We need a small swimming robot for our own experiments on machines that feed themselves, two a year. It lives off a microbial fuel cell: it takes in dirty, algae-rich water, rests while bacteria digest it, then moves on to fresh water and feeds again. It only ever works indoors, in calm fresh water at room temperature, in trays with 60 mm of water.

One meal is 25 mL (25 g), and it has to be shut off from the tray while it digests. The cell needs at least 15 cm² of coated cathode with air behind it. We buy the membrane as 0.5 mm sheet cut to 60 x 60 mm, and we want to change it with hand tools. The cell gives about 0.16 V. Our step-up module fills a 0.33 F store to 4.1 V, and one full charge must open the robot up, move it about 20 cm and close it again. Module, store and switches can stay on the bench at the end of thin leads. I want to test the cell and each drive alone, and a plug pushed into the wrong socket must do no harm.

Keep it under 240 mm long and 300 mm wide with everything moving, and under 300 g with leads and bench electronics. The drives must stay out of the water, and no oil or grease may reach the culture. We film the experiments, so let us see the working parts where you can. Cost matters moderately: shop hours are fine, instrument prices aren't. How it's made and who supplies it is up to you.

The designer's answer:

## What one meal demands

The robot has three jobs: hold 25 mL shut in, swap it for fresh water, and travel 20 cm on one charge. The store sets the energy. If it may fall from 4.1 to 2.8 V, it gives 0.33 × 1.3 = 0.43 C. At 12 to 15 mA that is about half a minute of motor time, so two small geared motors must do everything, one at a time.

The load cases are blade drag in rowing, the weight of whatever closes the stomach, a motor stalled at a stop, and heel.

## Moving, and changing the water

| Choice | Alternative | Why it loses | Taken |
|---|---|---|---|
| Propulsion | Propeller | Its shaft enters the water: a seal or wet gears, and weed | Oars driven from above |
| Intake | Pump | 25 mL of algae passes through a small bore | A mouth at each end, flushed by the robot's own travel |
| Closure | Flat door | Needs a seal pressed home under water | A folding mouth whose rim rises above the water |
| Mouth drive | A motor per arm | Three more at 11 g each, with their leads | One motor, geared to four arms |
| Cell | Bonded box | The membrane can't be changed | Plates clamped on studs |

## The cell is the hull

A printed frame 16.4 wide holds the stomach. The space between blanking plate and membrane is 12.9 deep over about 20 cm², so it holds about 25 mL. To starboard lie the membrane, its painted cathode (about 19 cm²) and an air chamber. The matching port chamber gives the same lift on that side. The stack is 60 × 60 × 48.2.

Seven sponge gaskets, squeezed from 2 to 1.3, need about 0.08 MPa × 1,200 mm² = 100 N, or 16 N a stud. Between studs 45 apart, the 3 mm covers then see at most ¾ × 0.08 × (45/3)² = 14 MPa. Acrylic breaks near 70; its creep is still to be worked out. The studs are acetal, which hardly swells in water.

The air chambers are closed on top and breathe through two snorkels amidships, which end at z = 68 (heights are from the keel). Two chimneys let gas out of the stomach's roof.

## Mouths that need no moving seal

Each mouth has a floor, two gussets and two cheeks. Four folds meet at each keel corner, and cheek and gusset each fill 45° there. As the arms swing from 18° to 85° off the keel line, the floor rises from 3° to 80°. Its lip then stands at 2 + 60 sin 80° = 61, about 11 above a waterline of 49 to 50. A 50 mm pattern would reach only 51. A one-piece boot seals both keel corners.

A 16-tooth pinion turns two 67-tooth idlers. Each drives one 43-tooth arm gear, which drives its twin. Half a turn gives 180 × 16/43 = 67°.

- Need: only floors and gussets rise, but even all 19 g of mouths and arms, lifted by 28 mm, would take just 5 mJ, or 0.0017 N m averaged over half a turn. The stiffness of the folds comes on top and is to be tested.
- Available: 0.03 N m rated, 0.06 N m at the current limit.
- Stops: if one arm takes the whole limit, its peg meets the deck with 0.06 × 43/16 / 0.00546 = 30 N. On 2 × 1.5 mm of polycarbonate that is 10 MPa, against a yield near 60. The acetal teeth take 0.06/0.0032 = 19 N on 3 mm of module 0.4: at a form factor of 0.4, 40 MPa against about 65.

## Oars that lift on the way back

An oar on a plain pivot would push back as hard as it pulls. Here each crank, radius 5.35, carries a block whose steering rod slides through a swivel 16 from the crank's axis. The oar sweeps asin(5.35/16) = 19.5° each way. The pull takes 141° of each turn and the return 219°, so the blade moves faster on the pull.

The oar lies on a sill under the swivel. Pushed out, it dips 35.6°; drawn in, it lifts to 16.3°. The blade's lower edge still drags on the return, so a flap on a latex hinge folds back there.

At 50 rpm the 12 cm² blade passes the middle of the pull at 0.19 m/s. Drag is ½ × 1000 × 1.2 × 0.0012 × 0.19² = 0.026 N. Two blades ask 0.0019 N m of the crank, against 0.01 rated and 0.03 peak. Two equal gears keep the oars in mirror phase. Six 2 × 5 ball bearings carry swivels and oar hubs. In mid-stroke, peak torque puts 0.03/0.00535 = 5.6 N on a crank pin; near the ends of the sweep a jammed oar can see more, and how much has yet to be calculated.

## Keeping a tall robot upright

I estimate the centre of gravity at about z = 61. The hull's waterplane alone gives 60 × 48³/12 / 240,000 = 2 mm of metacentric radius, so it would capsize. Four 38 mm foam balls stand 96 out on arched legs and raise that to about 130 mm. The arches sit forward of the middle because the rowing unit does.

## Materials for two robots a year

No piece justifies a mould.

| Pieces | Material | Process, and what it asks |
|---|---|---|
| Anode frame | Resin | Printed standing on its keel, so sealing faces carry no supports |
| Stack plates, lower deck, upper gearbox plates | Acrylic | Laser-cut; clear for filming; fits drilled or reamed |
| Upper deck, float frame | Polycarbonate | Routed; the deck takes countersunk screws and stops |
| Gaskets | Silicone sponge | Laser-cut rings |
| Idlers, arm and crank gears; pinion | Acetal; aluminium | Turned and hobbed on the bore; acetal runs dry |
| Arms, tube, holder, cradle, blocks, swivels, hubs | PA12 | Nylon powder printing; bearing seats reamed |
| Mouth panels | Acetate, 0.3 | Laser-cut, stopping short of each fold |
| Crease strips; boots | Latex; proofed nylon cloth | Set over warm forms |
| Rods and swivel pins | Stainless 316 | Cut from drawn rod, ground where fits or keys need it |
| Paddles and flaps; skins | Resin; latex, 0.1 | Printed ribs uppermost; skin bonded on |
| Legs, laps, base plate | ABS | Routed; legs and laps cemented |

Motors, bearings, clips, screws, membrane, carbon veil and floats are bought.

## Three pairs of leads, three widths of plug

Swim motor, feed motor and cell have plugs of two, three and four ways, each wired on its outer ways. A plug can't enter a narrower socket, and in a wider one it closes no circuit. The leads are tied to the starboard rail, and afloat the board stands astern. Opening one switch and centring the other will stop both drives; switches, current limiter, module and store aren't in the model yet.

## Assembly and service

1. Clamp the cell on its studs until it measures 48.2.
2. Build and time the mouth gears between their decks on the bench, then screw them to the cell through the upper deck's windows.
3. Bond each mouth over a form (boot, strips, panels) and fit it whole.
4. Screw down the arches with their floats.
5. Slide the rowing unit down the tube on its flat and lock it with the holder. Push in the oars.

One set screw and a cut cable tie free the rowing unit. For a new membrane, six nuts release the starboard plates.

## Check against the brief

| Target | Verdict |
|---|---|
| 25 mL meal, shut in | Volume met: about 25 mL, plus 2 × 8 × 24 × 10 mm = 3.8 mL in the ports and roughly 20 to 30 mL in the folded mouths; the effect of this extra water on digestion, and the tightness of boots and folds, are to be tested |
| 15 cm² cathode | Met, about 19 cm² |
| Membrane 60 × 60, hand tools | Met for the exchange (six nuts and a crimp); the new membrane's painted cathode and its mesh with welded lead are prepared beforehand, as are its outline, stud holes and vent slot. The weld is no hand-tool job, so ready-welded meshes must be supplied |
| One cycle on a charge | To be tested: 12 mA × 6 s + 15 mA × 17 s + 12 mA × 9 s = 0.44 C leaves 2.8 V |
| 20 cm move | To be tested: twelve strokes need 17 mm each, from about 50 mm of blade travel |
| Fresh water for each meal | Not shown: at the robot's own speed 8 × 24 × 200 mm = 38 mL would pass the ports, but the anode slows it; to be tested with dye |
| 240 long, 300 wide | Met: 206 with mouths open, about 253 over the oars |
| 300 g | Estimated 240 g plus 20 g for board and leads, which leaves 40 g for module, store and switches; to be weighed |
| 60 mm of water | Draught about 50 mm, to be tested |
| Drives dry, no grease | Dry: met in calm water, as gears start 15 mm above it. Grease: the open gears need none; whether any escapes from the bought gearheads and bearings is to be tested, and the bearings must be ordered dry |
| Separate tests, safe plugs | Met |
| Visible working parts | Met for mouths, gears and oars; the stomach frame is opaque |
| Moderate cost | Not costed, so open: bought parts, prints and shop hours must be priced |

The weak spot is stability. I estimate a righting moment of only about 28 N mm in heel and 12 N mm bow down, and the snorkels dip at 20 to 30° of heel. Small floats keep the robot compact, and calm water spares them waves, but the pull of the leads and the shift of moving parts must be set against these moments. If they come near, the floats must grow. The robot can't be made much lighter either, or the stomach's roof would rise out of the water. The oars pass the shut bow mouth by only 1 to 2 mm, so the play of oars and arms has to be summed before release, and the first build gets a slow turn by hand.

design.py (build123d, millimetres) builds the pieces and their assembly, and ends with product, the parts list, where each made piece names the folder of its shop programs. Its other words: bodies: what moves as one, the first standing still; joins: how the copies of a body hold; joints: a tree, each at 0 in the pose drawn; stops: copies that meet at the end of a range; loops: pins that close a linkage; couples: gears, screws, belts and cables; followers: pushed along until they touch; cables: drawn only; order: each copy with the way it comes from, and how far; show: about six seconds of the product at work; beside: lies by the product; yearly: how many are made in a year; spec: the ratings, loads, sizes and flows of such a product; drives: what moves each axis; tools: tool points with their payload; balances: it walks, flies, swims or balances. Part 1 of 3:

FILE: design.py
"""A microbial fuel cell that opens a mouth at each end and rows on to its next meal.

The bow points to -x, port is -y."""
from math import acos, atan, atan2, cos, degrees, hypot, pi, radians, sin, sqrt, tan

from build123d import *


UP = (Align.CENTER, Align.CENTER, Align.MIN)
DOWN = (Align.CENTER, Align.CENTER, Align.MAX)
BOW, STERN, PORT, STARBOARD = -1, 1, -1, 1
CORNERS = [(BOW, PORT), (BOW, STARBOARD), (STERN, PORT), (STERN, STARBOARD)]

# Stock and fits
SHEET = 3  # cast acrylic
THIN_SHEET = 2
PIN = 2  # every pin and rod
PRESS_HOLE, SLIP_HOLE, BEARING_SEAT = 1.97, 2.03, 4.97  # reamed
PIN_HOLE = 2.1  # drilled
PRINTED_HOLE = PIN_HOLE - 0.05  # as printed; it is drilled out before its pin or rod goes in
RUNNING_HOLE = 2.2  # printed, for a pin that turns or slides
PLAY = 0.2  # a side, between laser-cut or printed faces
RUNNING_PLAY = 0.04  # comes off a journal that runs in a reamed hole
JOURNAL = PIN - RUNNING_PLAY
LEAD_IN = 0.3
M2_CLEAR, M3_CLEAR, M4_CLEAR, M5_CLEAR = 2.2, 3.2, 4.2, 5.3
BEARING_D, BEARING_W, BEARING_RELIEF, SHIELD_SINK = 5, 2.5, 4.3, 0.15  # MR52 ball bearing, 2 x 5 x 2.5
CLIP_D, CLIP_T, CLIP_MOUTH, GROOVE_D, GROOVE_W = 4, 0.4, 1.3, 1.5, 0.5  # DIN 6799 E-clip 1.5 and its groove
CLIP_ROOM = 0.5  # each clip's groove lies this far beyond its stack: two sheets stray by 0.3, two sintered lengths by 0.5
SHIM_D, SHIM_BORE = 3.5, 2.05  # shims take up that room on the oar pins
M2_CORE, M2_INSERT, M2_COUNTERBORE = 1.6, 3, 4.6

# Fuel cell
HULL_L, HULL_W, HULL_H = 70, 16.4, 63.2
STACK_L, STACK_BOTTOM, STACK_TOP, STACK_CORNER = 60, 1, 61, 8
SHOULDER_Z, SHOULDER = 46, 5
STUDS = [(side * x, z) for x, z in ((22.5, 8), (22.5, 44), (20, 56)) for side in (-1, 1)]
STUD_L, STUD_BOSS = 58, 5
WINDOW_L, WINDOW_BOTTOM, WINDOW_TOP = 50, 4.5, 49.5  # 20 cm2 of membrane
AIR_FRAME_T = 6  # 30 cm3 of air on each side
GASKET_T, GASKET_SQUEEZED = 2, 1.3
GASKET_SQUEEZE = GASKET_T - GASKET_SQUEEZED
MEMBRANE_T, MEMBRANE_BITE, CATHODE_T = 0.5, 0.1, 0.5  # the membrane lies between two gaskets
MESH, MESH_T, MESH_PITCH = 30, 0.3, 5
ANODE_L, ANODE_H, ANODE_T, ANODE_Y = 17.5, 40, 8, 3  # 270 cm2 of veil folded to 7 cm2
BLANK_T, BLANK_SEAT, LEDGE = 0.5, 3, 1.5  # the blanking plate and its seat
PORT_W, PORT_H, PORT_Z = 8, 24, 26
VENT_L, VENT_BOTTOM, VENT_TOP = 28, 53.5, 58  # the stack is shut on top, and breathes through this slot into the anode frame's air room
FLUE_W = 6  # from an air chamber up to the slot; on both sides of it the air frame backs the stomach's seal
SNORKEL_X, SNORKEL_D, SNORKEL_BORE, SNORKEL_TOP = 6.5, 5.6, 4, 68  # the only air inlets, amidships between the decks
CHIMNEY_X, CHIMNEY_D, CHIMNEY_BORE, CHIMNEY_TOP = 13, 6.4, 4.4, 65  # two chimneys let air and gas out of the stomach's roof, and locate the lower deck
FRAME_WALL, SPOUT_WALL, STUD_WALL = 1.5, 1, 4  # the frame is cored from above, to keep the robot high in the water
WIRE, WIRE_POINT, LEAD_TOP, ANODE_LEAD_L = 0.8, 0.15, 57, 45  # the electrodes' leads
LEAD_FOOT, LEAD_TAIL, LEAD_BEND, LEAD_TAIL_Z = 20, 6.5, 1.5, 44
SPLICE_D, SPLICE_L = 1.6, 5
SPOUT_L = 4.5
CELL_SCREWS = [(end * 27, -end * 3.5) for end in (BOW, STERN)]  # between the gears, where a driver reaches them through the upper deck
CELL_SCREW_L, INSERT_L, INSERT_BOSS = 6, 4, 5.8

# Mouths: four creases meet at each keel corner, 45 degrees apart
PIVOT_X, KEEL_Z = 37, 2
MOUTH = 60  # side of the fold pattern's square
OPEN, POSED, SHUT = 18, 34, 85  # arm angles off the keel line: 67 degrees of travel; shut, the bow arms stand clear of the oars at every crank angle
FILM = 0.3
CREASE_T, CREASE_R = 0.3, 0.6
CREASE_LAP, HULL_LAP, CREASE_SHORT = 4, 6, 1.5
BOOT_REACH, BOOT_LAP = 13, 4  # one skin runs round both keel corners and this far up each crease, and then laps that crease's strip
BOOT_UNTRIMMED = 30
PANEL_INSET, ROOT_INSET, CORNER_INSET = 0.7, 1.5, 4  # strips and boot are left free along each fold and round each corner, so that they bend and need not stretch
PANEL_BACK = CREASE_R + CREASE_T + FILM  # from a crease's axis to the dry face of its panels
ARM_L, ARM_T, ARM_BOTTOM, ARM_TIP_H, ARM_KNEE, ARM_ROOT = 57, 2, 54.4, 6, 38, 3.6
ARM_TOP, ARM_STEP = 70, 10
ARM_SCREWS, ARM_SCREW_Z = (10, 28, 43), 58  # the end screws stand further in, clear of the creases and of the shut lip's screws
PEG_X, PEG_L, PEG_SEAT, PEG_BOSS = 5, 8, 2.8, 4.4  # this dowel drives an arm from its gear, and stops it in a slot of the upper deck
RIB_W, RIB_T, RIB_END, RIB_SCREWS = 5, 1, 7, (8, 28, 48)

# Decks and mouth gears
LOWER_DECK_L, DECK_L, DECK_W, DECK_CORNER, PIVOT_EAR = 56, 90, 35, 5, 2.8
DECK_VENT, DECK_NOTCH = (44, 7), (9, 9)
DECK_T, DECK_WINDOW, DECK_WINDOW_AT = 1.5, (17, 11), (22, -3.5)  # the upper deck; its windows lighten it and lie over the cell screws
SPACER_H, M3_NUT_H = 5, 2.4
LOWER_DECK_TOP = HULL_H + THIN_SHEET
DECK_Z = LOWER_DECK_TOP + SPACER_H + M3_NUT_H
DECK_TOP = DECK_Z + DECK_T
DECK_SCREWS = [(side * x, -side * 13.5) for x in (18.5, 6) for side in (1, -1)]
FEED_MODULE, PINION_TEETH, IDLER_TEETH, ARM_TEETH = 0.4, 16, 67, 43  # 180 degrees in, 67 out
FEED_GEAR_T, END_FLOAT, BACKLASH, GEAR_HUB = 3, 0.5, 0.06, 6
FEED_GEAR_Z = DECK_Z - FEED_GEAR_T - END_FLOAT
IDLER_HOLES, IDLER_HOLE_D, IDLER_HOLE_R = 5, 7, 7.7
ARM_GEAR_HOLES, ARM_GEAR_HOLE_D, ARM_GEAR_HOLE_R = (72, 144, 216, 288), 3.5, 4.7
PINION_H, PINION_SCREW_Z = 6.2, 1.8
PIVOT_Y = FEED_MODULE * ARM_TEETH / 2
FEED_MOTOR_D, FEED_MOTOR_L, FEED_SHAFT_L, FEED_SCREW_R, FEED_THREAD_L, FEED_TERMINAL_X = 10, 43, 8, 3.6, 3.5, 1.5
MOTOR_BOSS, MOTOR_BOSS_H, SHAFT_FLAT, BOSS_HOLE = 4, 1, 0.5, 4.03
M16_CLEAR, M16_HEAD, M16_SINK = 1.7, 3, 3.1

# Tube and rowing gearbox
TUBE_D, TUBE_WALL, TUBE_FLAT, TUBE_FLARE, TUBE_PEG_Y, TUBE_TOP = 14.5, 1.2, 6.6, 4, 9, 129
COLLAR_D, COLLAR_ARC, CAP_D = 18, 220, 17.4  # the collar leaves the bow side free for the crank gears
TOP_PLATE_TOP, SWIM_BOX_H, BASE_PLATE_T = 124.7, 9, 1
TOP_PLATE_Z = TOP_PLATE_TOP - SHEET
SWIM_MOTOR_Z = TOP_PLATE_Z - SWIM_BOX_H
MID_PLATE_Z = SWIM_MOTOR_Z - SHEET
BASE_PLATE_Z = MID_PLATE_Z - BASE_PLATE_T
ROW_X = -15.8
PLATE_L, PLATE_W, PLATE_FRONT_R, PLATE_REAR_R, LOBE_R = 30, 61, 20, 9.5, 10.2
PLATE_SCREWS = [(-10.3, -26.5), (-10.3, 26.5), (-27.3, 0)]
PLATE_WINDOWS = [(ROW_X, 0, 11, 11), (-19, 19.5, 10, 7), (-7, 15, 7, 8), (-24.5, 9, 6, 9)]  # x, y, length, width: they lighten the middle plate, on both sides
SWIM_BOX_L, SWIM_BOX_W, SWIM_BOX_NOSE, SWIM_SHAFT_L = 21, 15, 8, 11.5
CAN_D, CAN_FLATS, CAN_L, TERMINAL_X = 15.5, 12, 18.6, 2.6  # 030 motor can
CRADLE_T, CRADLE_W, CRADLE_INSET, CRADLE_WALL = 5, 47, 1.5, 1.2
CRADLE_POST, CRADLE_PROP = 5.8, (4.5, 5.5)  # posts as high as the gearbox carry the top plate at its three screws
CAP_TOP, HOLDER_TIP, HOLDER_W, HOLDER_CORNER, HOLDER_BLEND = 130.5, -44, 9, 1.2, 1
HOLDER_PROFILE = [(8, CAP_TOP), (6.5, 135.5), (-9, 136), (-11, 137), (-13, 136), (-40, 137.5), (HOLDER_TIP, 136), (HOLDER_TIP, 134), (-38, 132), (-32, 133.2), (-24, 133.2), (-7, CAP_TOP)]
HOLDER_EYE, HOLDER_EYE_D = (-5.5, 132.5), 1.5
HOLDER_FOOT, HOLDER_FOOT_D, HOLDER_FOOT_H, HOLDER_FLOOR = (-19, -1), 6.6, 9.5, 3.5  # screwed to the top plate
LEAD_SLOT, LEAD_SLOT_Z = 2.6, 132
CAP_INSERT, CAP_BOSS, CAP_SCREW_Z, PLATE_SCREW_L = 3, 6, 127.7, 25
CAP_BOSS_X = TUBE_FLAT + PLAY + CAP_INSERT

# Cranks, swivels and oars
ROW_MODULE, CRANK_TEETH, CRANK_GEAR_T = 0.5, 43, 2
CRANK_Y = ROW_MODULE * CRANK_TEETH / 2
CRANK_R, SWIVEL_REACH = 5.35, 16  # the oars sweep 19.5 degrees each way
SWIVEL_Y = CRANK_Y + SWIVEL_REACH
CRANK_GEAR_Z, CRANK_HUB_D, CRANK_HUB_H = 101, 5, 6.5
CRANK_DISC_D, CRANK_DISC_H, CRANK_SCREW_Z, CRANK_SCREW_L = 16.5, 5.8, 3.8, 5
CRANK_PIN_D, CRANK_PIN_L, CRANK_THREAD_L, CRANK_HEAD, CRANK_HEAD_H = 3, 6, 3.5, 5, 1.5  # a shoulder screw, 3 x 6 with an M2 thread
PIN_HEAD, PIN_HEAD_H, BUSH_D, BUSH_L, CRANK_SHAFT_L = 3.6, 0.8, 4, 4, 10.5
BUSH_Z = CRANK_GEAR_Z + CRANK_HUB_H + PLAY
OAR_PIN_D, OAR_PIN_TIP = 1.99, 0.8  # tight in the block, and a push fit in the bearings
BLOCK_D, BLOCK_BOTTOM, CHEEK_FRONT, CHEEK_T, CHEEK_BOSS = 8, 93.3, -0.7, 4.5, 4
BLOCK_TOP = CRANK_GEAR_Z + CRANK_DISC_H - CRANK_PIN_L  # the crank pin's shoulder seats here, and leaves the gear its end float
STEER_Z, STEER_L = 95.2, 28
SWIVEL_D, SWIVEL_BOTTOM, SWIVEL_TOP, SWIVEL_BOSS, SWIVEL_PIN_L = 9, 92, 100, 5.3, 34
OAR_OFFSET, OAR_Z, OAR_L = -4, 88.5, 71  # the oar hangs ahead of its crank pin; length from its pivot to the blade
HUB_D, HUB_L, HUB_BOSS_D, HUB_BOSS_L, ROD_START, ROD_L = 9, 6, 5, 8, 3.3, 68
HUB_LUG_X, HUB_LUG_D, HUB_LUG_H = 5.8, 4.4, 4  # takes the oar's set screw
ROD_FLAT, ROD_FLATS = 0.6, [(1, 4), (ROD_L - 4.5, ROD_L)]  # two flats in one plane, this far off the axis, keep the blade square
POWER_DIP, RECOVERY_DIP = 35.6, 16.3
LOOP_W, LOOP_T, LOOP_BOTTOM, LOOP_TOP, SLOT_W, SLOT_BOTTOM, SLOT_TOP = 7, 1.8, 77, 88.5, 3, 79, 87

# Paddle: x along the oar from the socket's mouth
SOCKET_D, SOCKET_L, SOCKET_NECK = 4.8, 5, 7
SOCKET_KEY_L, GLUE_LINE = 4, 0.05
BLADE = [(5, 2.4), (43.4, 19.6), (64, 0)]
MIDDLE_PANE = [(5, 0), (19.4, 6.5), (58, 0)]
SIDE_PANE = [(24, 8.5), (43, 17), (58, 2.8)]
BLADE_R, BLADE_T, SKIN_T = 9.5, 2.6, 0.1
HINGE_FREE, HINGE_RELIEF = 2.5, 0.5  # a groove in the ribs' backs leaves this band of skin unbonded, so that the water can fold it
HINGE_SEAM = 0.6

# Float frame, arches and floats
FRAME_POST_H = 6
FRAME_Z = DECK_TOP + FRAME_POST_H
FRAME_TOP = FRAME_Z + THIN_SHEET
ARCH_X = {BOW: -69.5, STERN: 44}
FRAME_W, FRAME_RAIL, CROSS_RAIL_X = 36, 6, -42
FRAME_SCREWS = [(x, side * y) for x, y in ((CROSS_RAIL_X, 7), (29, 14.5)) for side in (PORT, STARBOARD)]
TIE_X, TIE_W, TIE_T, TIE_HEAD = 15, 2.5, 1, 4.5  # ties the leads to the starboard rail, clear of the cranks
LEAD_D = 1  # all six leads are AWG 26
LEG_R, LEG_W, LEG_CENTRE, LEG_ANGLE = 93, 7, (12, -1), 26
LEG_TIP_W, LEG_TIP_ANGLE, TAB_W = 8.4, 6, 5
CROWN = LEG_CENTRE[1] + LEG_R + LEG_W / 2
LAP_W, POST_T, POST_H, POST_WINDOW = 22, 8, 11, (7.5, 7)
ARCH_SCREW_Y = 6.5
FLOAT_D, FLOAT_FLAT, FLOAT_SCREW_L = 38, 0.4, 25
FLOAT_GATE_D, FLOAT_GATE_DEPTH, FLOAT_GATE_ANGLE = 5, 0.8, 30  # the dimple that a ball's mould leaves; it faces outboard and down

# Bench board at the end of the leads
BOARD_AT, BOARD_L, BOARD_W, BOARD_T, BOARD_CORNER, FOOT_H, FOOT_INSET = (-222, 137), 64, 44, 1.6, 2, 3, 5
HEADER_L, HEADER_H, PLUG_L, PLUG_H, PLUG_PITCH = 7, 6, 7.5, 4.1, 2.5  # JST XH
# Each plug has its own width, and is wired on its outer ways. It cannot enter a narrower socket, and closes no circuit in a wider one.
WAYS = {"cell": 4, "feed": 3, "swim": 2}
SOCKET_Y = {"cell": -11, "feed": 1.25, "swim": 11.5}


# What follows from the sizes

def polar(radius, angle, centre=(0, 0)):
    return centre[0] + radius * cos(radians(angle)), centre[1] + radius * sin(radians(angle))


def floor_angle(arm):
    """How far the gussets lift a mouth's floor at this arm angle."""
    return 90 - 2 * degrees(atan(cos(radians(arm))))


def fold(end, side, arm=POSED):
    """One corner of a mouth: its vertex, the directions of its creases, and the wet normals of its panels."""
    lift = radians(floor_angle(arm))
    along_arm = Vector(end * cos(radians(arm)), side * sin(radians(arm)), 0)
    along_floor = Vector(end * cos(lift), 0, sin(lift))
    across_gusset = along_arm + Vector(0, 0, 1) - along_floor
    return {
        "vertex": Vector(end * PIVOT_X, side * PIVOT_Y, KEEL_Z),
        "arm": along_arm,
        "floor": along_floor,
        "diagonal": (along_arm + Vector(0, 0, 1)).normalized(),
        "wet cheek": along_arm.cross(Vector(0, 0, 1)) * end * side,
        "wet gusset": along_floor.cross(across_gusset) * end * side,
        "wet floor": Vector(-end * sin(lift), 0, cos(lift)),
    }


def fold_angle(first, second, arm=POSED):
    corner = fold(STERN, STARBOARD, arm)
    return corner[first].get_angle(corner[second])


def meshing(turn, teeth, other_teeth, towards):
    """The angle of a gear that lies towards that direction from one that stands at turn."""
    return towards + 180 + 180 / other_teeth - (turn - towards) * teeth / other_teeth


def bearing_to(start, end):
    return degrees(atan2(end[1] - start[1], end[0] - start[0]))


SNORKELS = [(end * SNORKEL_X, -end * ANODE_Y) for end in (BOW, STERN)]
ANODE_LEAD_AT = SNORKELS[0]  # the lead goes in, and both electrodes' wires come out, through this snorkel
PIVOT_REACH = hypot(PIVOT_X, PIVOT_Y)
IDLER_REACH = FEED_MODULE * (PINION_TEETH + IDLER_TEETH) / 2
IDLER_TO_ARM = FEED_MODULE * (IDLER_TEETH + ARM_TEETH) / 2
IDLER_ANGLE = degrees(atan2(PIVOT_Y, PIVOT_X) + acos((IDLER_REACH**2 + PIVOT_REACH**2 - IDLER_TO_ARM**2) / (2 * IDLER_REACH * PIVOT_REACH)))
IDLERS = {end: polar(end * IDLER_REACH, IDLER_ANGLE) for end in (BOW, STERN)}
PIVOTS = [(end * PIVOT_X, side * PIVOT_Y) for end, side in CORNERS]
GEAR_PINS = [*PIVOTS, *IDLERS.values()]
IDLER_HUB_H = FEED_GEAR_Z - LOWER_DECK_TOP
PEG_Y = PANEL_BACK + ARM_T / 2
PEG_REACH, PEG_LEAD = hypot(PEG_X, PEG_Y), bearing_to((0, 0), (PEG_X, PEG_Y))
# Each gear's pin hole lies a quarter of a pitch from a tooth, so that two equal gears mesh in mirror phase.
ARM_PEG = polar(PEG_REACH, -90 / ARM_TEETH)
CRANK_PIN = polar(CRANK_R, -90 / CRANK_TEETH)
# The sill that the oar lies on stands where the two ends of the crank's throw give the two dips.
SILL_REACH = (2 * CRANK_R * tan(radians(RECOVERY_DIP)) + PIN / 2 * (1 / cos(radians(RECOVERY_DIP)) - 1 / cos(radians(POWER_DIP)))) / (tan(radians(POWER_DIP)) - tan(radians(RECOVERY_DIP)))
SILL_Y = SWIVEL_REACH - CRANK_R - SILL_REACH
SILL_Z = OAR_Z - SILL_REACH * tan(radians(POWER_DIP)) - PIN / 2 / cos(radians(POWER_DIP))
FLOAT_Y, FLOAT_Z = polar(LEG_R, LEG_ANGLE, LEG_CENTRE)
POST_X = {end: x - end * (SHEET + POST_T) / 2 for end, x in ARCH_X.items()}
ARCH_SCREWS = [(POST_X[end], side * ARCH_SCREW_Y) for end, side in CORNERS]
SWIM_BOX_START = -CRANK_Y - SWIM_BOX_NOSE
CAN_START = SWIM_BOX_START + SWIM_BOX_L
SOCKET_DEPTH = ROD_START + ROD_L - OAR_L + SOCKET_L
CHEEK_BACK = CHEEK_FRONT + CHEEK_T
# The lower wall of each groove, along its pin. The swivel pin hangs on its upper clip, and the lower one stands clear of the plates.
OAR_GROOVE = CHEEK_BACK - OAR_OFFSET + HUB_L / 2 + CLIP_ROOM
OAR_PIN_L = OAR_GROOVE + GROOVE_W + OAR_PIN_TIP
SWIVEL_PIN_Z = SWIVEL_TOP - BEARING_W
SWIVEL_GROOVES = [BASE_PLATE_Z - CLIP_ROOM - GROOVE_W - SWIVEL_PIN_Z, SWIM_MOTOR_Z + CLIP_T - GROOVE_W - SWIVEL_PIN_Z]


def entry_hole(diameter, depth=None):
    """A hole with a lead-in at its mouth."""
    CounterSinkHole(diameter / 2, diameter / 2 + LEAD_IN, depth, counter_sink_angle=90)


# Fuel cell

def stack_outline():
    """The outline that the plates of the stack share, with the stud holes."""
    half, neck = STACK_L / 2, STACK_L / 2 - SHOULDER
    side = [(half, STACK_BOTTOM), (half, SHOULDER_Z), (neck, SHOULDER_Z + SHOULDER), (neck, STACK_TOP)]
    with BuildSketch() as outline:
        Polygon(*side, *[(-x, z) for x, z in reversed(side)], align=None)
        fillet(outline.vertices().group_by(Axis.Y)[0], STACK_CORNER)
        fillet(outline.vertices().filter_by_position(Axis.Y, SHOULDER_Z, STACK_TOP), 3)
        with Locations(*STUDS):
            Circle(M5_CLEAR / 2, mode=Mode.SUBTRACT)
    return outline.sketch


def cell_window(inset=0.0):
    """The window of the stack: a rectangle less a boss round each of the four main studs."""
    boss = 2 * STUD_BOSS + 10
    with BuildSketch() as window:
        with Locations((0, (WINDOW_BOTTOM + WINDOW_TOP) / 2)):
            Rectangle(WINDOW_L - 2 * inset, WINDOW_TOP - WINDOW_BOTTOM - 2 * inset)
        with Locations(*[(x + 5 * x / abs(x), z + (5 if z > PORT_Z else -5)) for x, z in STUDS[:4]]):
            RectangleRounded(boss + 2 * inset, boss + 2 * inset, STUD_BOSS + inset, mode=Mode.SUBTRACT)
        rim = window.vertices().group_by(Axis.X)[0] + window.vertices().group_by(Axis.X)[-1] + window.vertices().group_by(Axis.Y)[0] + window.vertices().group_by(Axis.Y)[-1]
        fillet(rim, 2 - inset)
    return window.sketch


def vent_slot():
    with BuildSketch() as slot:
        with Locations((0, (VENT_BOTTOM + VENT_TOP) / 2)):
            RectangleRounded(VENT_L, VENT_TOP - VENT_BOTTOM, 2)
    return slot.sketch


def ring_frame(thickness):
    with BuildPart() as frame:
        extrude(stack_outline(), amount=thickness)
        extrude(cell_window(), amount=thickness, mode=Mode.SUBTRACT)
        extrude(vent_slot(), amount=thickness, mode=Mode.SUBTRACT)
    return frame.part


def open_frame(thickness):
    """A flue opens its window into its slot."""
    with BuildPart() as frame:
        add(ring_frame(thickness))
        with Locations((0, (WINDOW_TOP + VENT_BOTTOM) / 2, 0)):
            Box(FLUE_W, VENT_TOP - WINDOW_TOP, thickness, align=UP, mode=Mode.SUBTRACT)
        fillet(frame.edges().filter_by(Axis.Z).filter_by_position(Axis.X, -FLUE_W, FLUE_W), 1)
    return frame.part


def standing(x, y, z):
    """A level plane of the robot, as it lies in the anode frame."""
    return Plane.ZX.shift_origin((x, 0, -y)).offset(z)


def make_anode_frame():
    """The stomach, open to a mouth at each end. It lies flat, starboard face down."""
    spout_bottom, half, recess = KEEL_Z - CREASE_R, HULL_W / 2, MEMBRANE_T + GASKET_SQUEEZED
    stud_x, stud_z = STUDS[-1]
    core_w, room_floor, tray_floor = HULL_W - recess - 2 * FRAME_WALL, WINDOW_TOP + FRAME_WALL, stud_z + STUD_WALL
    room_roof = tray_floor - FRAME_WALL
    with BuildPart() as frame:
        Box(HULL_L - 2 * SPOUT_L, HULL_H, HULL_W, align=(Align.CENTER, Align.MIN, Align.CENTER))
        with Locations(*[(end * (HULL_L - SPOUT_L) / 2, spout_bottom, 0) for end in (BOW, STERN)]):
            Box(SPOUT_L, HULL_H - spout_bottom, 2 * (PIVOT_Y + CREASE_R), align=(Align.CENTER, Align.MIN, Align.CENTER))  # lands for the boots and creases
        fillet(frame.edges().filter_by(Axis.X).filter_by_position(Axis.Y, spout_bottom - PLAY, spout_bottom + PLAY), CREASE_R)
        with Locations(*[(end * (HULL_L - SPOUT_L) / 2, KEEL_Z + BOOT_REACH - CREASE_T, side * (PIVOT_Y + CREASE_R)) for end, side in CORNERS]):
            Box(SPOUT_L, BOOT_LAP + CREASE_T + PLAY, 2 * CREASE_T, align=(Align.CENTER, Align.MIN, Align.CENTER), mode=Mode.SUBTRACT)  # a boot's rim passes under the hull crease
        with BuildSketch(Plane.XY.offset(-half)):  # takes the membrane on its gasket
            with Locations((0, STACK_BOTTOM - PLAY)):
                Rectangle(STACK_L + 2 * PLAY, HULL_H, align=(Align.CENTER, Align.MIN))
        extrude(amount=recess, mode=Mode.SUBTRACT)
        extrude(cell_window(LEDGE), amount=half, both=True, mode=Mode.SUBTRACT)
        extrude(Plane.XY.offset(half) * cell_window(), amount=-BLANK_SEAT, mode=Mode.SUBTRACT)
        extrude(Plane.XY.offset(half - BLANK_SEAT - LEDGE) * cell_window(), amount=-HULL_W, mode=Mode.SUBTRACT)
        with BuildSketch(Plane.YZ):  # the two ports
            with Locations((PORT_Z, 0)):
                RectangleRounded(PORT_H, PORT_W, 2)
        extrude(amount=HULL_L, both=True, mode=Mode.SUBTRACT)
        with BuildSketch():
            with Locations(*STUDS):
                Circle(M5_CLEAR / 2)
            add(vent_slot())
        extrude(amount=HULL_W, both=True, mode=Mode.SUBTRACT)
        for length, floor, top in ((2 * (stud_x - STUD_WALL), room_floor, room_roof), (WINDOW_L - 1, tray_floor, HULL_H)):
            with BuildSketch(Plane.XZ.offset(-top)):  # the air room, and a core over its roof; the upper studs pass through solid
                with Locations((0, recess / 2)):
                    RectangleRounded(length, core_w, 1)
            extrude(amount=top - floor, mode=Mode.SUBTRACT)
        with BuildSketch(Plane.XZ.offset(-HULL_H)):  # cores over the ports
            for start, width, across in ((STACK_L / 2 + PLAY + SPOUT_WALL, HULL_W - 2 * SPOUT_WALL, 0), (STUDS[1][0] + STUD_WALL, core_w, recess / 2)):
                with Locations(*[(end * (start + HULL_L / 2 - SPOUT_WALL) / 2, across) for end in (BOW, STERN)]):
                    RectangleRounded(HULL_L / 2 - SPOUT_WALL - start, width, 1)
        extrude(amount=HULL_H - PORT_Z - PORT_H / 2 - FRAME_WALL, mode=Mode.SUBTRACT)
        chimneys = [(end * CHIMNEY_X, 0) for end in (BOW, STERN)]
        for spots, outside, bore, foot, top in ((chimneys, CHIMNEY_D, CHIMNEY_BORE, WINDOW_TOP, CHIMNEY_TOP), (SNORKELS, SNORKEL_D, SNORKEL_BORE, room_roof, SNORKEL_TOP)):
            with Locations(*[standing(*spot, foot) for spot in spots]):
                Cylinder(outside / 2, top - foot, align=UP)
                Cylinder(bore / 2, top - foot, align=UP, mode=Mode.SUBTRACT)
            chamfer([rim.outer_wire().edge() for rim in frame.faces().filter_by(Axis.Y).group_by(Axis.Y)[-1]], LEAD_IN)
        with Locations(standing(*ANODE_LEAD_AT, room_floor)):  # the anode's lead is potted here
            Hole(WIRE / 2 + 0.15, FRAME_WALL)
        with Locations(*[standing(*spot, HULL_H) for spot in CELL_SCREWS]):  # bonded inserts for the lower deck
            Box(INSERT_BOSS, INSERT_BOSS, CELL_SCREW_L + FRAME_WALL, align=DOWN)
            entry_hole(M2_INSERT + PLAY, INSERT_L)
            Hole(M2_CLEAR / 2, CELL_SCREW_L)
    return frame.part


def make_blanking_plate():
    with BuildPart() as plate:
        extrude(cell_window(0.3), amount=BLANK_T)
    return plate.part


def make_inner_frame():
    return ring_frame(SHEET)


def make_ring_gasket():
    return ring_frame(GASKET_T)


def make_air_frame():
    return open_frame(AIR_FRAME_T)


def make_open_gasket():
    return open_frame(GASKET_T)


def make_cover():
    with BuildPart() as cover:
        extrude(stack_outline(), amount=SHEET)
    return cover.part


def make_membrane():
    """Cation exchange sheet, trimmed and punched to the stack's outline."""
    with BuildPart() as membrane:
        extrude(stack_outline(), amount=MEMBRANE_T)
        extrude(vent_slot(), amount=MEMBRANE_T, mode=Mode.SUBTRACT)
    return membrane.part


def make_cathode():
    """The coat of graphite-filled rubber that is painted on the membrane's air side."""
    with BuildPart() as cathode:
        extrude(cell_window(0.5), amount=CATHODE_T)
    return cathode.part


def make_mesh():
    with BuildPart() as mesh:
        with BuildSketch():
            Rectangle(MESH, MESH)
            with GridLocations(MESH_PITCH, MESH_PITCH, 6, 6):
                Rectangle(MESH_PITCH - 1.5, MESH_PITCH - 1.5, mode=Mode.SUBTRACT)
        extrude(amount=MESH_T)
    return mesh.part


def make_anode():
    with BuildPart() as anode:
        with BuildSketch():
            RectangleRounded(ANODE_L, ANODE_T, 3)
        extrude(amount=ANODE_H)
        with Locations((ANODE_LEAD_AT[0], 0, LEAD_TOP - ANODE_LEAD_L - WINDOW_BOTTOM)):
            Cylinder(WIRE / 2, ANODE_H, align=UP, mode=Mode.SUBTRACT)
    return anode.part


def rod(diameter, length, lead_in):
    with BuildPart() as stock:
        Cylinder(diameter / 2, length, align=UP)
        chamfer(stock.edges().filter_by(GeomType.CIRCLE), lead_in)
    return stock.part


def make_anode_lead():
    return rod(WIRE, ANODE_LEAD_L, WIRE_POINT)


def make_cathode_lead():
    """Lies on the mesh, and points out through the inner frame into the air chamber."""
    with BuildPart() as lead:
        with BuildLine(Plane.YZ) as path:
            FilletPolyline((0, 0), (0, LEAD_FOOT), (LEAD_TAIL, LEAD_FOOT), radius=LEAD_BEND)
        with BuildSketch():
            Circle(WIRE / 2)
        sweep(path=path.line)
    return lead.part


# Mouths

def crease(length, lap, angle, mitre, radius, back):
    """A latex strip folded about X, wet side up, square at the boot and mitred at the rim. The fold's centre lies back from the axis by back."""
    centre = Vector(0, 0, -back)
    inward = 1 if angle > 0 else -1
    half, end = abs(angle) / 2, length - CREASE_SHORT
    with BuildPart() as strip:
        with BuildSketch(Plane.YZ.offset(BOOT_REACH)):
            with Locations((0, -back)):
                Circle(radius + CREASE_T)
                Circle(radius, mode=Mode.SUBTRACT)
                Polygon((0, 0), *[polar(5, -90 * inward + a) for a in (-half, 0, half)], align=None, mode=Mode.INTERSECT)
        extrude(amount=end - BOOT_REACH)
        for way in (-1, 1):
            normal = Vector(0, -way * sin(radians(half)), inward * cos(radians(half)))
            leg = Plane(centre - normal * radius, x_dir=(1, 0, 0), z_dir=-normal)
            out = -way * inward
            with BuildSketch(leg):
                points = [(BOOT_REACH, 0), (end, 0), (end - lap / tan(radians(mitre)), out * lap), (BOOT_REACH, out * lap)]
                Polygon(*points[::out], align=None)
            extrude(amount=CREASE_T)
    return strip.part


# length, lap, fold angle (valleys positive), mitre, inner radius, and how far the fold's centre lies off the axis
HULL_CREASE = (MOUTH, HULL_LAP, -POSED, 80, CREASE_R, (2 * CREASE_R + CREASE_T) / cos(radians(POSED / 2)))
CHEEK_CREASE = (MOUTH * sqrt(2) - 1, CREASE_LAP, fold_angle("wet cheek", "wet gusset"), 35, CREASE_R, 0)
FLOOR_CREASE = (MOUTH + 1, CREASE_LAP, fold_angle("wet gusset", "wet floor"), 25, CREASE_R, 0)


def make_hull_crease():
    return crease(*HULL_CREASE)


def make_cheek_crease():
    return crease(*CHEEK_CREASE)


def make_floor_crease():
    return crease(*FLOOR_CREASE)


def mouth_room(depth, reach):
    """The keel end of the stern mouth and its spout as a solid: its walls lie depth behind the creases' axes, and it ends reach along each crease."""
    corners, size = [fold(STERN, side) for side in (PORT, STARBOARD)], 3 * BOOT_UNTRIMMED
    x, y = polar(size / 2, 90 + POSED / 2, PIVOTS[-1])
    with BuildPart() as room:
        with Locations((PIVOT_X - HULL_LAP, 0, KEEL_Z)):
            Box(size, size, size / 2, align=(Align.MIN, Align.CENTER, Align.MIN))
        for axes, wet in [(corners[0], "wet floor"), *[(axes, wet) for axes in corners for wet in ("wet cheek", "wet gusset")]]:
            split(bisect_by=Plane(axes["vertex"], z_dir=axes[wet]))
        offset(amount=depth)
        with BuildSketch():  # mitred to the spout at the hull creases
            Polygon((0, -y), (x, -y), *PIVOTS[2:], (x, y), (0, y), align=None)
        extrude(amount=size, mode=Mode.SUBTRACT)
        mitre = [face for face in room.faces().filter_by(GeomType.PLANE) if face.normal_at().X < -cos(radians(POSED))]
        extrude(mitre, amount=2 * HULL_LAP, dir=(-1, 0, 0))  # the spout
        split(bisect_by=Plane.YZ.offset(PIVOT_X - HULL_LAP))
        for axes, along in [(corners[0], Vector(0, 0, 1)), (corners[0], corners[0]["floor"]), *[(axes, axes["diagonal"]) for axes in corners]]:
            split(bisect_by=Plane(axes["vertex"] + along * reach, z_dir=-along))
    return room.part


def make_keel_boot():
    """One skin of latex-proofed nylon, as it lies at the stern: it wraps the spout's bottom and sides, lines floor, gussets and cheeks, and is the floor's hinge.
    Its rim steps in by one thickness, to lap the six strips on their wet side."""
    rim = BOOT_REACH + BOOT_LAP
    with BuildPart() as boot:
        add([mouth_room(CREASE_R + CREASE_T, BOOT_REACH), mouth_room(CREASE_R, BOOT_UNTRIMMED)])
        add([mouth_room(CREASE_R, BOOT_REACH - CREASE_T), mouth_room(CREASE_R - CREASE_T, BOOT_UNTRIMMED)], mode=Mode.SUBTRACT)
        for trim in (Plane.XY.offset(KEEL_Z + rim), Plane.YZ.offset(PIVOT_X + rim)):
            split(bisect_by=trim, keep=Keep.BOTTOM)
    return boot.part


def make_mouth_cheek():
    """x along the arm and y up, from the keel corner."""
    slant = PANEL_INSET * sqrt(2)
    with BuildPart() as cheek:
        with BuildSketch():
            Polygon((ROOT_INSET, CORNER_INSET), (CORNER_INSET - slant, CORNER_INSET), (MOUTH - slant, MOUTH), (ROOT_INSET, MOUTH), align=None)
            with Locations(*[(x, ARM_SCREW_Z - KEEL_Z) for x in ARM_SCREWS]):
                Circle(M2_CLEAR / 2, mode=Mode.SUBTRACT)
        extrude(amount=FILM)
    return cheek.part


def make_mouth_gusset():
    """x along the floor's edge, from the keel corner."""
    slant = PANEL_INSET * sqrt(2)
    with BuildPart() as gusset:
        with BuildSketch():
            Polygon((CORNER_INSET, PANEL_INSET), (MOUTH, PANEL_INSET), (MOUTH, MOUTH - slant), (CORNER_INSET, CORNER_INSET - slant), align=None)
            with Locations(*[(MOUTH - RIB_W / 2, y) for y in RIB_SCREWS]):
                Circle(M2_CLEAR / 2, mode=Mode.SUBTRACT)
        extrude(amount=FILM)
    return gusset.part


def make_mouth_floor():
    with BuildPart() as floor:
        with BuildSketch() as plan:
            with Locations((PANEL_INSET, 0)):
                Rectangle(MOUTH - PANEL_INSET, 2 * (PIVOT_Y - PANEL_INSET), align=(Align.MIN, Align.CENTER))
            chamfer(plan.vertices().group_by(Axis.X)[0], CORNER_INSET - PANEL_INSET)
        extrude(amount=FILM)
    return floor.part


def strip(start, end, screws):
    with BuildPart() as bar:
        with BuildSketch():
            with Locations(((start + end) / 2, 0)):
                RectangleRounded(end - start, RIB_W, 1)
            with Locations(*[(x, 0) for x in screws]):
                Circle(M2_CLEAR / 2, mode=Mode.SUBTRACT)
        extrude(amount=RIB_T)
    return bar.part


def make_lip_rib():
    return strip(1, MOUTH - RIB_END, RIB_SCREWS)


def make_clamp_strip():
    return strip(RIB_END, ARM_SCREWS[-1] + RIB_W / 2, ARM_SCREWS)


def make_right_arm():
    """x along the arm from its pivot, z as on the robot; the cheek lies on its -y face."""
    foot, top = LOWER_DECK_TOP, FEED_GEAR_Z
    with BuildPart() as arm:
        with BuildSketch(Plane.XZ.offset(-PANEL_BACK)) as side:
            Polygon((ARM_ROOT, ARM_BOTTOM), (ARM_L, ARM_BOTTOM), (ARM_L, ARM_BOTTOM + ARM_TIP_H), (ARM_KNEE, ARM_TOP), (ARM_STEP + 2, ARM_TOP), (ARM_STEP, top - 0.3), (0, top - 0.3), (0, foot + 0.3), (ARM_ROOT, foot + 0.3), align=None)
            fillet(side.vertices().sort_by_distance((ARM_KNEE, ARM_TOP, 0))[0], 15)
            with Locations(*[(x, ARM_SCREW_Z) for x in ARM_SCREWS]):
                Circle(M2_CLEAR / 2, mode=Mode.SUBTRACT)
        extrude(amount=-ARM_T)
        with Locations((0, 0, foot)):
            Cylinder(PANEL_BACK + ARM_T + 0.2, top - foot, align=UP)  # hub
        with Locations(Plane.YX.offset(-foot)):
            entry_hole(RUNNING_HOLE)
        with Locations((PEG_X, PEG_Y, top)):
            Cylinder(PEG_BOSS / 2, top - foot - 0.3, align=DOWN)
            entry_hole(PRINTED_HOLE, PEG_SEAT)
    return arm.part


def make_left_arm():
    with BuildPart() as arm:
        add(mirror(make_right_arm(), Plane.XZ, mode=Mode.PRIVATE))
    return arm.part


# Gears

def gear_outline(module, teeth):
    """20 degree involute teeth, one of them on +x."""
    pitch = module * teeth / 2
    base, tip, root = pitch * cos(radians(20)), pitch + module, pitch - 1.25 * module
    involute = lambda r: tan(acos(base / r)) - acos(base / r)
    half = lambda r: degrees((pi * module / 2 - BACKLASH) / (2 * pitch) + involute(pitch) - involute(max(r, base)))
    with BuildSketch() as outline:
        with BuildLine():
            for k in range(teeth):
                at = 360 * k / teeth
                rising, falling = ([polar(r, at + way * half(r)) for r in (root, pitch, tip)] for way in (-1, 1))
                ThreePointArc(*rising)
                Line(rising[-1], falling[-1])
                ThreePointArc(*falling)
                Line(falling[0], polar(root, at + 360 / teeth - half(root)))
        make_face()
    return outline.sketch


def make_feed_pinion():
    with BuildPart() as pinion:
        extrude(gear_outline(FEED_MODULE, PINION_TEETH), amount=PINION_H)
        with Locations((0, 0, PINION_H)):
            entry_hole(PIN)
        with Locations(Plane.YZ.shift_origin((0, 0, PINION_SCREW_Z))):
            Cylinder(0.8, GEAR_HUB, align=UP, mode=Mode.SUBTRACT)  # M1.6 set screw
    return pinion.part


def make_idler():
    with BuildPart() as idler:
        extrude(gear_outline(FEED_MODULE, IDLER_TEETH), amount=FEED_GEAR_T)
        Cylinder(GEAR_HUB / 2, IDLER_HUB_H, align=DOWN)
        with PolarLocations(IDLER_HOLE_R, IDLER_HOLES):
            Hole(IDLER_HOLE_D / 2)
        with Locations(Plane.YX.offset(IDLER_HUB_H)):
            entry_hole(SLIP_HOLE)
    return idler.part


def make_arm_gear():
    with BuildPart() as gear:
        extrude(gear_outline(FEED_MODULE, ARM_TEETH), amount=FEED_GEAR_T)
        with Locations(Plane.YX):
            entry_hole(SLIP_HOLE)
        with Locations(Plane.YX.shift_origin((*ARM_PEG, 0))):
            entry_hole(PRESS_HOLE)
        with Locations(*[polar(ARM_GEAR_HOLE_R, angle) for angle in ARM_GEAR_HOLES]):
            Hole(ARM_GEAR_HOLE_D / 2)
    return gear.part


def make_crank_gear():
    with BuildPart() as gear:
        extrude(gear_outline(ROW_MODULE, CRANK_TEETH), amount=CRANK_GEAR_T)
        Cylinder(CRANK_DISC_D / 2, CRANK_DISC_H, align=UP)
        Cylinder(CRANK_HUB_D / 2, CRANK_HUB_H, align=UP)
        with Locations((0, 0, CRANK_HUB_H)):
            entry_hole(PIN)
        with Locations((*CRANK_PIN, CRANK_DISC_H)):
            entry_hole(CRANK_PIN_D)
        with Locations(Plane.XZ.shift_origin((0, 0, CRANK_SCREW_Z))):
            Cylinder(1, CRANK_DISC_D, align=UP, mode=Mode.SUBTRACT)  # M2 set screw
    return gear.part


# Decks and tube

def make_lower_deck():
    with BuildPart() as deck:
        with BuildSketch():
            RectangleRounded(LOWER_DECK_L, DECK_W, DECK_CORNER)
            RectangleRounded(2 * (PIVOT_X + PIVOT_EAR), 2 * (PIVOT_Y + PIVOT_EAR), PIVOT_EAR)
            SlotOverall(*DECK_VENT, mode=Mode.SUBTRACT)
            with Locations(*SNORKELS):
                Circle(SNORKEL_D / 2 + 2 * PLAY, mode=Mode.SUBTRACT)
            with Locations(*[(end * (PIVOT_X + PIVOT_EAR), 0) for end in (BOW, STERN)]):
                RectangleRounded(2 * DECK_NOTCH[0], DECK_NOTCH[1], 3, mode=Mode.SUBTRACT)
            with Locations(*DECK_SCREWS):
                Circle(M3_CLEAR / 2, mode=Mode.SUBTRACT)
            with Locations(*CELL_SCREWS):
                Circle(M2_CLEAR / 2, mode=Mode.SUBTRACT)
        extrude(amount=THIN_SHEET)
        with Locations(*[(x, y, THIN_SHEET) for x, y in GEAR_PINS]):
            entry_hole(SLIP_HOLE)
    return deck.part


def stop_slots():
    """An arc round each arm's pivot; the arm's peg meets its ends at open and at shut."""
    short = degrees(PLAY / PEG_REACH)
    with BuildSketch() as slots:
        with BuildLine() as path:
            CenterArc(PIVOTS[-1], PEG_REACH, OPEN + PEG_LEAD + short, SHUT - OPEN - 2 * short)
        SlotArc(path.edge(), PIN + 2 * PLAY)
        mirror(about=Plane.XZ)
        mirror(about=Plane.YZ)
    return slots.sketch


def make_upper_deck():
    with BuildPart() as deck:
        with BuildSketch():
            RectangleRounded(DECK_L, DECK_W, DECK_CORNER)
            add(stop_slots(), mode=Mode.SUBTRACT)
            with Locations(*[end * Vector(DECK_WINDOW_AT) for end in (BOW, STERN)]):
                RectangleRounded(*DECK_WINDOW, 3, mode=Mode.SUBTRACT)
            with Locations(*DECK_SCREWS):
                Circle(M3_CLEAR / 2, mode=Mode.SUBTRACT)
            with Locations(*FRAME_SCREWS, (0, -TUBE_PEG_Y), (0, TUBE_PEG_Y)):
                Circle(M2_CLEAR / 2, mode=Mode.SUBTRACT)
        extrude(amount=DECK_T)
        with Locations(*[Plane.YX.shift_origin((x, y, 0)) for x, y in GEAR_PINS]):
            entry_hole(PIN_HOLE)
        with Locations((0, 0, DECK_T)):
            entry_hole(BOSS_HOLE)
        with Locations(Plane.YX):
            with Locations((0, -FEED_SCREW_R), (0, FEED_SCREW_R)):
                CounterSinkHole(M16_CLEAR / 2, M16_SINK / 2, counter_sink_angle=90)
    return deck.part


def keyed_circle(play=0.0):
    """The tube's section above its collar: a flat towards the stern clocks the gearbox."""
    with BuildSketch() as section:
        Circle(TUBE_D / 2 + play)
        with Locations((TUBE_FLAT + play, 0)):
            Rectangle(TUBE_D, TUBE_D, align=(Align.MIN, Align.CENTER), mode=Mode.SUBTRACT)
    return section.sketch


def make_motor_tube():
    """Stands on the upper deck round the feed motor, and carries the rowing gearbox."""
    outside, seat, lip = TUBE_D / 2, BASE_PLATE_Z - DECK_TOP, 0.6
    with BuildPart() as tube:
        with BuildSketch(Plane.XZ):
            with BuildLine():
                Polyline((outside + TUBE_FLARE, lip), (outside + TUBE_FLARE, 0), (0, 0), (0, seat), (outside, seat), (outside, lip + TUBE_FLARE))
                RadiusArc((outside + TUBE_FLARE, lip), (outside, lip + TUBE_FLARE), TUBE_FLARE)
            make_face()
        revolve(axis=Axis.Z)
        with BuildSketch(Plane.XZ.rotated((0, 0, -COLLAR_ARC / 2))):
            Polygon((outside - 1, seat), (outside - 1, seat - 3.5), (COLLAR_D / 2, seat - 1), (COLLAR_D / 2, seat), align=None)
        revolve(axis=Axis.Z, revolution_arc=COLLAR_ARC)
        extrude(Plane.XY.offset(seat) * keyed_circle(), amount=TUBE_TOP - BASE_PLATE_Z)
        chamfer(tube.faces().sort_by(Axis.Z)[-1].edges(), LEAD_IN)
        extrude(keyed_circle(-TUBE_WALL), amount=TUBE_TOP, mode=Mode.SUBTRACT)
        with Locations((0, -TUBE_PEG_Y), (0, TUBE_PEG_Y)):
            Cylinder(M2_CLEAR / 2 - PLAY, DECK_T - PLAY, align=DOWN)
        chamfer(tube.edges().group_by(Axis.Z)[0], LEAD_IN)
    return tube.part


def make_motor_holder():
    """Screwed to the top plate and locked on the tube's flat, it holds the gearbox down on the collar. z as on the robot."""
    with BuildPart() as holder:
        with BuildSketch(Plane.XZ) as profile:
            Polygon(*HOLDER_PROFILE, align=None)
            fillet(profile.vertices(), HOLDER_CORNER)
        extrude(amount=HOLDER_W / 2, both=True)
        fillet(holder.edges().group_by(Axis.Y)[0] + holder.edges().group_by(Axis.Y)[-1], HOLDER_BLEND)
        with Locations((0, 0, TOP_PLATE_TOP)):
            Cylinder(CAP_D / 2, CAP_TOP - TOP_PLATE_TOP + 0.6, align=UP)
            Box(CAP_BOSS_X, CAP_BOSS, CAP_BOSS, align=(Align.MIN, Align.CENTER, Align.MIN))
        with Locations((*HOLDER_FOOT, TOP_PLATE_TOP)):
            Cylinder(HOLDER_FOOT_D / 2, HOLDER_FOOT_H, align=UP)
            Hole(M2_CLEAR / 2)
        with Locations((*HOLDER_FOOT, TOP_PLATE_TOP + HOLDER_FLOOR)):
            Cylinder(M2_COUNTERBORE / 2, 2 * HOLDER_FOOT_H, align=UP, mode=Mode.SUBTRACT)
        with Locations((*PLATE_SCREWS[-1], BASE_PLATE_Z)):  # room for the tip of the front plate screw
            Cylinder(M3_CLEAR / 2 + PLAY, PLATE_SCREW_L + 0.5, align=UP, mode=Mode.SUBTRACT)
        extrude(Plane.XY.offset(TOP_PLATE_TOP) * keyed_circle(PLAY), amount=TUBE_TOP - TOP_PLATE_TOP + 0.5, mode=Mode.SUBTRACT)
        with Locations(Plane.YZ.shift_origin((0, 0, CAP_SCREW_Z)).offset(CAP_BOSS_X)):  # heat-set insert for the set screw
            entry_hole(M2_INSERT, CAP_INSERT + 1)
        with Locations((0, 0, TUBE_TOP)):
            Cylinder(3, LEAD_SLOT_Z + LEAD_SLOT / 2 - TUBE_TOP, align=UP, mode=Mode.SUBTRACT)
        with BuildSketch(Plane.XZ):  # open downwards, so that the holder drops over the feed motor's leads
            with Locations((0, TOP_PLATE_TOP)):
                SlotCenterToCenter(2 * (LEAD_SLOT_Z - TOP_PLATE_TOP), LEAD_SLOT, rotation=90)
        extrude(amount=-CAP_D, mode=Mode.SUBTRACT)
        with Locations(Plane.XZ.shift_origin((HOLDER_EYE[0], 0, HOLDER_EYE[1]))):
            Hole(HOLDER_EYE_D / 2)
    return holder.part


# Rowing gearbox

def plate_outline():
    with BuildSketch() as outline:
        with Locations((ROW_X, 0)):
            Rectangle(PLATE_L, PLATE_W)
        fillet(outline.vertices().group_by(Axis.X)[-1], PLATE_REAR_R)
        fillet(outline.vertices().group_by(Axis.X)[0], PLATE_FRONT_R)
    return outline.sketch


def lobed_plate(thickness, pin_hole):
    with BuildPart() as plate:
        with BuildSketch() as outline:
            add(plate_outline())
            Circle(LOBE_R)
            fillet([outline.vertices().sort_by_distance((0, side * LOBE_R, 0))[0] for side in (PORT, STARBOARD)], 2)
            add(keyed_circle(PLAY), mode=Mode.SUBTRACT)
            with Locations(*PLATE_SCREWS):
                Circle(M3_CLEAR / 2, mode=Mode.SUBTRACT)
        extrude(amount=thickness)
        with Locations(*[Plane.YX.shift_origin((ROW_X, side * SWIVEL_Y, 0)) for side in (PORT, STARBOARD)]):
            entry_hole(pin_hole)
    return plate.part

def bearing_plate(thickness, pin_hole):
    with BuildPart() as plate:
        add(lobed_plate(thickness, pin_hole))
        with Locations((ROW_X, -CRANK_Y, thickness), (ROW_X, CRANK_Y, thickness)):
            entry_hole(BOSS_HOLE)
    return plate.part


def make_base_plate():
    return bearing_plate(BASE_PLATE_T, M2_CLEAR)


def make_middle_plate():
    """It alone locates the swivel pins; the other two plates clear them."""
    with BuildPart() as plate:
        add(bearing_plate(SHEET, SLIP_HOLE))
        with BuildSketch():
            for x, y, length, width in PLATE_WINDOWS:
                with Locations((x, y)):
                    RectangleRounded(length, width, 2)
            mirror(about=Plane.XZ)
        extrude(amount=SHEET, mode=Mode.SUBTRACT)
    return plate.part


def make_top_plate():
    with BuildPart() as plate:
        add(lobed_plate(SHEET, M2_CLEAR))
        with BuildSketch():  # the swim motor's can stands in this window
            with Locations((ROW_X, CAN_START + CAN_L / 2)):
                RectangleRounded(SWIM_BOX_W - 0.3, CAN_L + 1, 1)
        extrude(amount=SHEET, mode=Mode.SUBTRACT)
        with Locations(HOLDER_FOOT):
            Hole(1)  # M2
    return plate.part


def make_motor_cradle():
    """Keeps the swim motor from turning on its boss, and spaces the top plate at each screw; open towards the tube."""
    front, back = ROW_X - CAN_D / 2 - PLAY, ROW_X + SWIM_BOX_W / 2
    port_screw, starboard_screw, front_screw = PLATE_SCREWS
    with BuildPart() as cradle:
        with BuildSketch():
            add(offset(plate_outline(), -CRADLE_INSET, mode=Mode.PRIVATE))
            with Locations((back, 0)):
                Rectangle(PLATE_L, CRADLE_W, align=(Align.MAX, Align.CENTER), mode=Mode.INTERSECT)
            with Locations((front, SWIM_BOX_START - PLAY)):
                Rectangle(PLATE_L, SWIM_BOX_L + CAN_L + 2 * PLAY, align=(Align.MIN, Align.MIN), mode=Mode.SUBTRACT)
            with Locations((back, starboard_screw[1])):
                Rectangle(CRADLE_PROP[0], CRADLE_POST - 1, align=(Align.MAX, Align.MAX))
        extrude(amount=CRADLE_T)
        with BuildSketch():  # cored from below
            add(offset(plate_outline(), -CRADLE_INSET - CRADLE_WALL, mode=Mode.PRIVATE))
            with Locations((front - CRADLE_WALL, 0)):
                Rectangle(PLATE_L, CRADLE_W - 2 * CRADLE_POST - 4, align=(Align.MAX, Align.CENTER), mode=Mode.INTERSECT)
        extrude(amount=CRADLE_T - CRADLE_WALL, mode=Mode.SUBTRACT)
        with BuildSketch():
            with Locations(starboard_screw, front_screw):
                Circle(CRADLE_POST / 2)
            with Locations((back, port_screw[1] + M3_CLEAR / 2 + PLAY)):  # the port screw stands bare, with its post close behind it
                RectangleRounded(*CRADLE_PROP, 1, align=(Align.MAX, Align.MIN))
        extrude(amount=SWIM_BOX_H)
        with Locations(*[(*spot, SWIM_BOX_H) for spot in (starboard_screw, front_screw)]):
            Hole(M3_CLEAR / 2 + 0.1)
    return cradle.part


def headed_pin(diameter, length):
    with BuildPart() as pin:
        Cylinder(PIN_HEAD / 2, PIN_HEAD_H, align=UP)
        Cylinder(diameter / 2, length, align=DOWN)
        chamfer(pin.edges().group_by(Axis.Z)[0], LEAD_IN)
    return pin.part


def grooved(pin, heights):
    """The pin with a groove for an E-clip above each height."""
    with BuildPart() as part:
        add(pin)
        with BuildSketch(*[Plane.XY.offset(z) for z in heights]):
            Circle(PIN)
            Circle(GROOVE_D / 2, mode=Mode.SUBTRACT)
        extrude(amount=GROOVE_W, mode=Mode.SUBTRACT)
    return part.part


def make_crank_pin():
    """A shoulder screw; the gear runs on its ground shoulder."""
    with BuildPart() as pin:
        add(screw(2, CRANK_PIN_L + CRANK_THREAD_L, CRANK_HEAD, CRANK_HEAD_H, 0.2, 2))
        Cylinder((CRANK_PIN_D - RUNNING_PLAY) / 2, CRANK_PIN_L, align=DOWN)
    return pin.part


def make_crank_shaft():
    return headed_pin(JOURNAL, CRANK_SHAFT_L)


def make_oar_pin():
    """Pressed through the block's cheek up to its head; a clip on a shim keeps the hub on it."""
    return grooved(headed_pin(OAR_PIN_D, OAR_PIN_L), [-OAR_GROOVE - GROOVE_W])


def make_crank_bush():
    with BuildPart() as bush:
        Cylinder(BUSH_D / 2, BUSH_L, align=UP)
        chamfer(bush.edges().sort_by(Axis.Z)[-1], LEAD_IN)
        with Locations((0, 0, BUSH_L)):
            entry_hole(PIN)
    return bush.part


def make_crank_block():
    """Hangs on the crank pin, and carries the steering rod and the oar's pivot. z as on the robot."""
    with BuildPart() as block:
        with Locations((0, 0, BLOCK_BOTTOM)):
            Cylinder(BLOCK_D / 2, BLOCK_TOP - BLOCK_BOTTOM, align=UP)
        with BuildSketch(Plane.YZ.offset(CHEEK_FRONT)):
            with Locations((0, OAR_Z)):
                Circle(BLOCK_D / 2)
                Rectangle(BLOCK_D, BLOCK_BOTTOM - OAR_Z, align=(Align.CENTER, Align.MIN))
        extrude(amount=CHEEK_T)
        with Locations(Plane.YZ.shift_origin((0, 0, OAR_Z)).offset(OAR_OFFSET + HUB_L / 2)):  # bears on the inner ring alone
            Cylinder(CHEEK_BOSS / 2, CHEEK_T, align=UP)
        with Locations(Plane.YZ.shift_origin((0, 0, OAR_Z)).offset(CHEEK_BACK)):
            entry_hole(PRESS_HOLE)
        with Locations(*[face.shift_origin((0, 0, STEER_Z)).offset(BLOCK_D / 2) for face in (Plane.XZ, Plane.ZX)]):
            entry_hole(SLIP_HOLE)
        with Locations((0, 0, BLOCK_TOP)):
            Hole(M2_CORE / 2, BLOCK_TOP - STEER_Z)  # printed at its core size, and tapped M2
    return block.part


def make_port_swivel():
    """Turns on a pin under the plates; the steering rod slides through it, and the oar lies in its loop. +y is inboard, z as on the robot."""
    with BuildPart() as swivel:
        with Locations((0, 0, SWIVEL_BOTTOM)):
            Cylinder(SWIVEL_D / 2, SWIVEL_TOP - SWIVEL_BOTTOM, align=UP)
        with BuildSketch(Plane.XZ):
            with Locations((0, STEER_Z)):
                Circle(3)
        extrude(amount=SWIVEL_BOSS, both=True)
        with BuildSketch(Plane.XZ) as loop:
            with Locations((OAR_OFFSET, (LOOP_BOTTOM + LOOP_TOP) / 2)):
                RectangleRounded(LOOP_W, LOOP_TOP - LOOP_BOTTOM, 0.8)
            inner = OAR_OFFSET + LOOP_W / 2
            Polygon((inner, SLOT_TOP), (inner + LOOP_W / 2, SWIVEL_BOTTOM), (inner - 2, SWIVEL_BOTTOM), (inner - 3, LOOP_TOP), align=None)
            with Locations((OAR_OFFSET, SLOT_BOTTOM)):
                Rectangle(SLOT_W, SLOT_TOP - SLOT_BOTTOM, align=(Align.CENTER, Align.MIN), mode=Mode.SUBTRACT)
        extrude(amount=LOOP_T / 2, both=True)
        with BuildSketch(Plane.YZ.offset(OAR_OFFSET)):  # the sill, on the loop's inboard side
            Polygon((0, LOOP_BOTTOM), (LOOP_T / 2, LOOP_BOTTOM), (SILL_Y + 0.7, SILL_Z - 2), (SILL_Y + 0.7, SILL_Z), (SILL_Y, SILL_Z), (0, SILL_Z - SILL_Y), align=None)
        extrude(amount=SLOT_W / 2 + 1, both=True)
        with Locations(Plane.ZX.shift_origin((0, 0, STEER_Z)).offset(SWIVEL_BOSS)):
            entry_hole(RUNNING_HOLE)
        with Locations((0, 0, SWIVEL_TOP)):
            entry_hole(BEARING_SEAT, BEARING_W)
        with Locations((0, 0, SWIVEL_TOP - BEARING_W)):  # the drill's point, which clears the bearing's inner ring
            Cone(0, BEARING_RELIEF / 2, 0.3 * BEARING_RELIEF, align=DOWN, mode=Mode.SUBTRACT)
    return swivel.part


def make_starboard_swivel():
    with BuildPart() as swivel:
        add(mirror(make_port_swivel(), Plane.XZ, mode=Mode.PRIVATE))
    return swivel.part


def make_oar_hub():
    """Turns about z on a bearing in each face; the oar points along x, and its set screw faces the bow."""
    with BuildPart() as hub:
        Cylinder(HUB_D / 2, HUB_L)
        with Locations(Plane.YZ):
            Cylinder(HUB_BOSS_D / 2, HUB_BOSS_L, align=UP)
        with Locations((HUB_LUG_X, 0)):
            Cylinder(HUB_LUG_D / 2, HUB_LUG_H, align=UP)
            Cylinder(M2_CORE / 2, HUB_LUG_H, align=UP, mode=Mode.SUBTRACT)  # printed at its core size, and tapped M2
        with Locations(Plane.YZ.offset(HUB_BOSS_L)):
            entry_hole(PRINTED_HOLE, HUB_BOSS_L - ROD_START)
        with Locations(Plane.XY.offset(HUB_L / 2), Plane.YX.offset(HUB_L / 2)):
            entry_hole(BEARING_SEAT, BEARING_W)
        Hole(BEARING_RELIEF / 2)
    return hub.part


def make_steering_rod():
    return rod(PIN, STEER_L, LEAD_IN)


def make_swivel_pin():
    """The bearing is pressed on flush with its foot; a clip lies on each side of the two lower plates."""
    return grooved(rod(PIN, SWIVEL_PIN_L, LEAD_IN), SWIVEL_GROOVES)


def make_oar_rod():
    with BuildPart() as oar:
        add(rod(PIN, ROD_L, LEAD_IN))
        for start, end in ROD_FLATS:
            with Locations((-ROD_FLAT, 0, start)):
                Box(PIN, PIN, end - start, align=(Align.MAX, Align.CENTER, Align.MIN), mode=Mode.SUBTRACT)
    return oar.part


# Paddles

def rounded_polygon(points, radii):
    with BuildSketch() as shape:
        Polygon(*points, align=None)
        for point, radius in zip(points, radii):
            if radius:
                fillet(shape.vertices().sort_by_distance((*point, 0))[0], radius)
    return shape.sketch


def flipped(points):
    return [(x, -y) for x, y in points]


def blade_outline():
    return rounded_polygon(flipped(BLADE) + BLADE[1::-1], (0, BLADE_R, BLADE_R, BLADE_R, 0))


def flap_hinge():
    """Along the inner edge of the lower pane: x towards the blade's tip, the flap at -y."""
    start, end = Vector(flipped(SIDE_PANE)[0]), Vector(flipped(SIDE_PANE)[2])
    return Plane(start, x_dir=end - start, z_dir=(0, 0, 1))
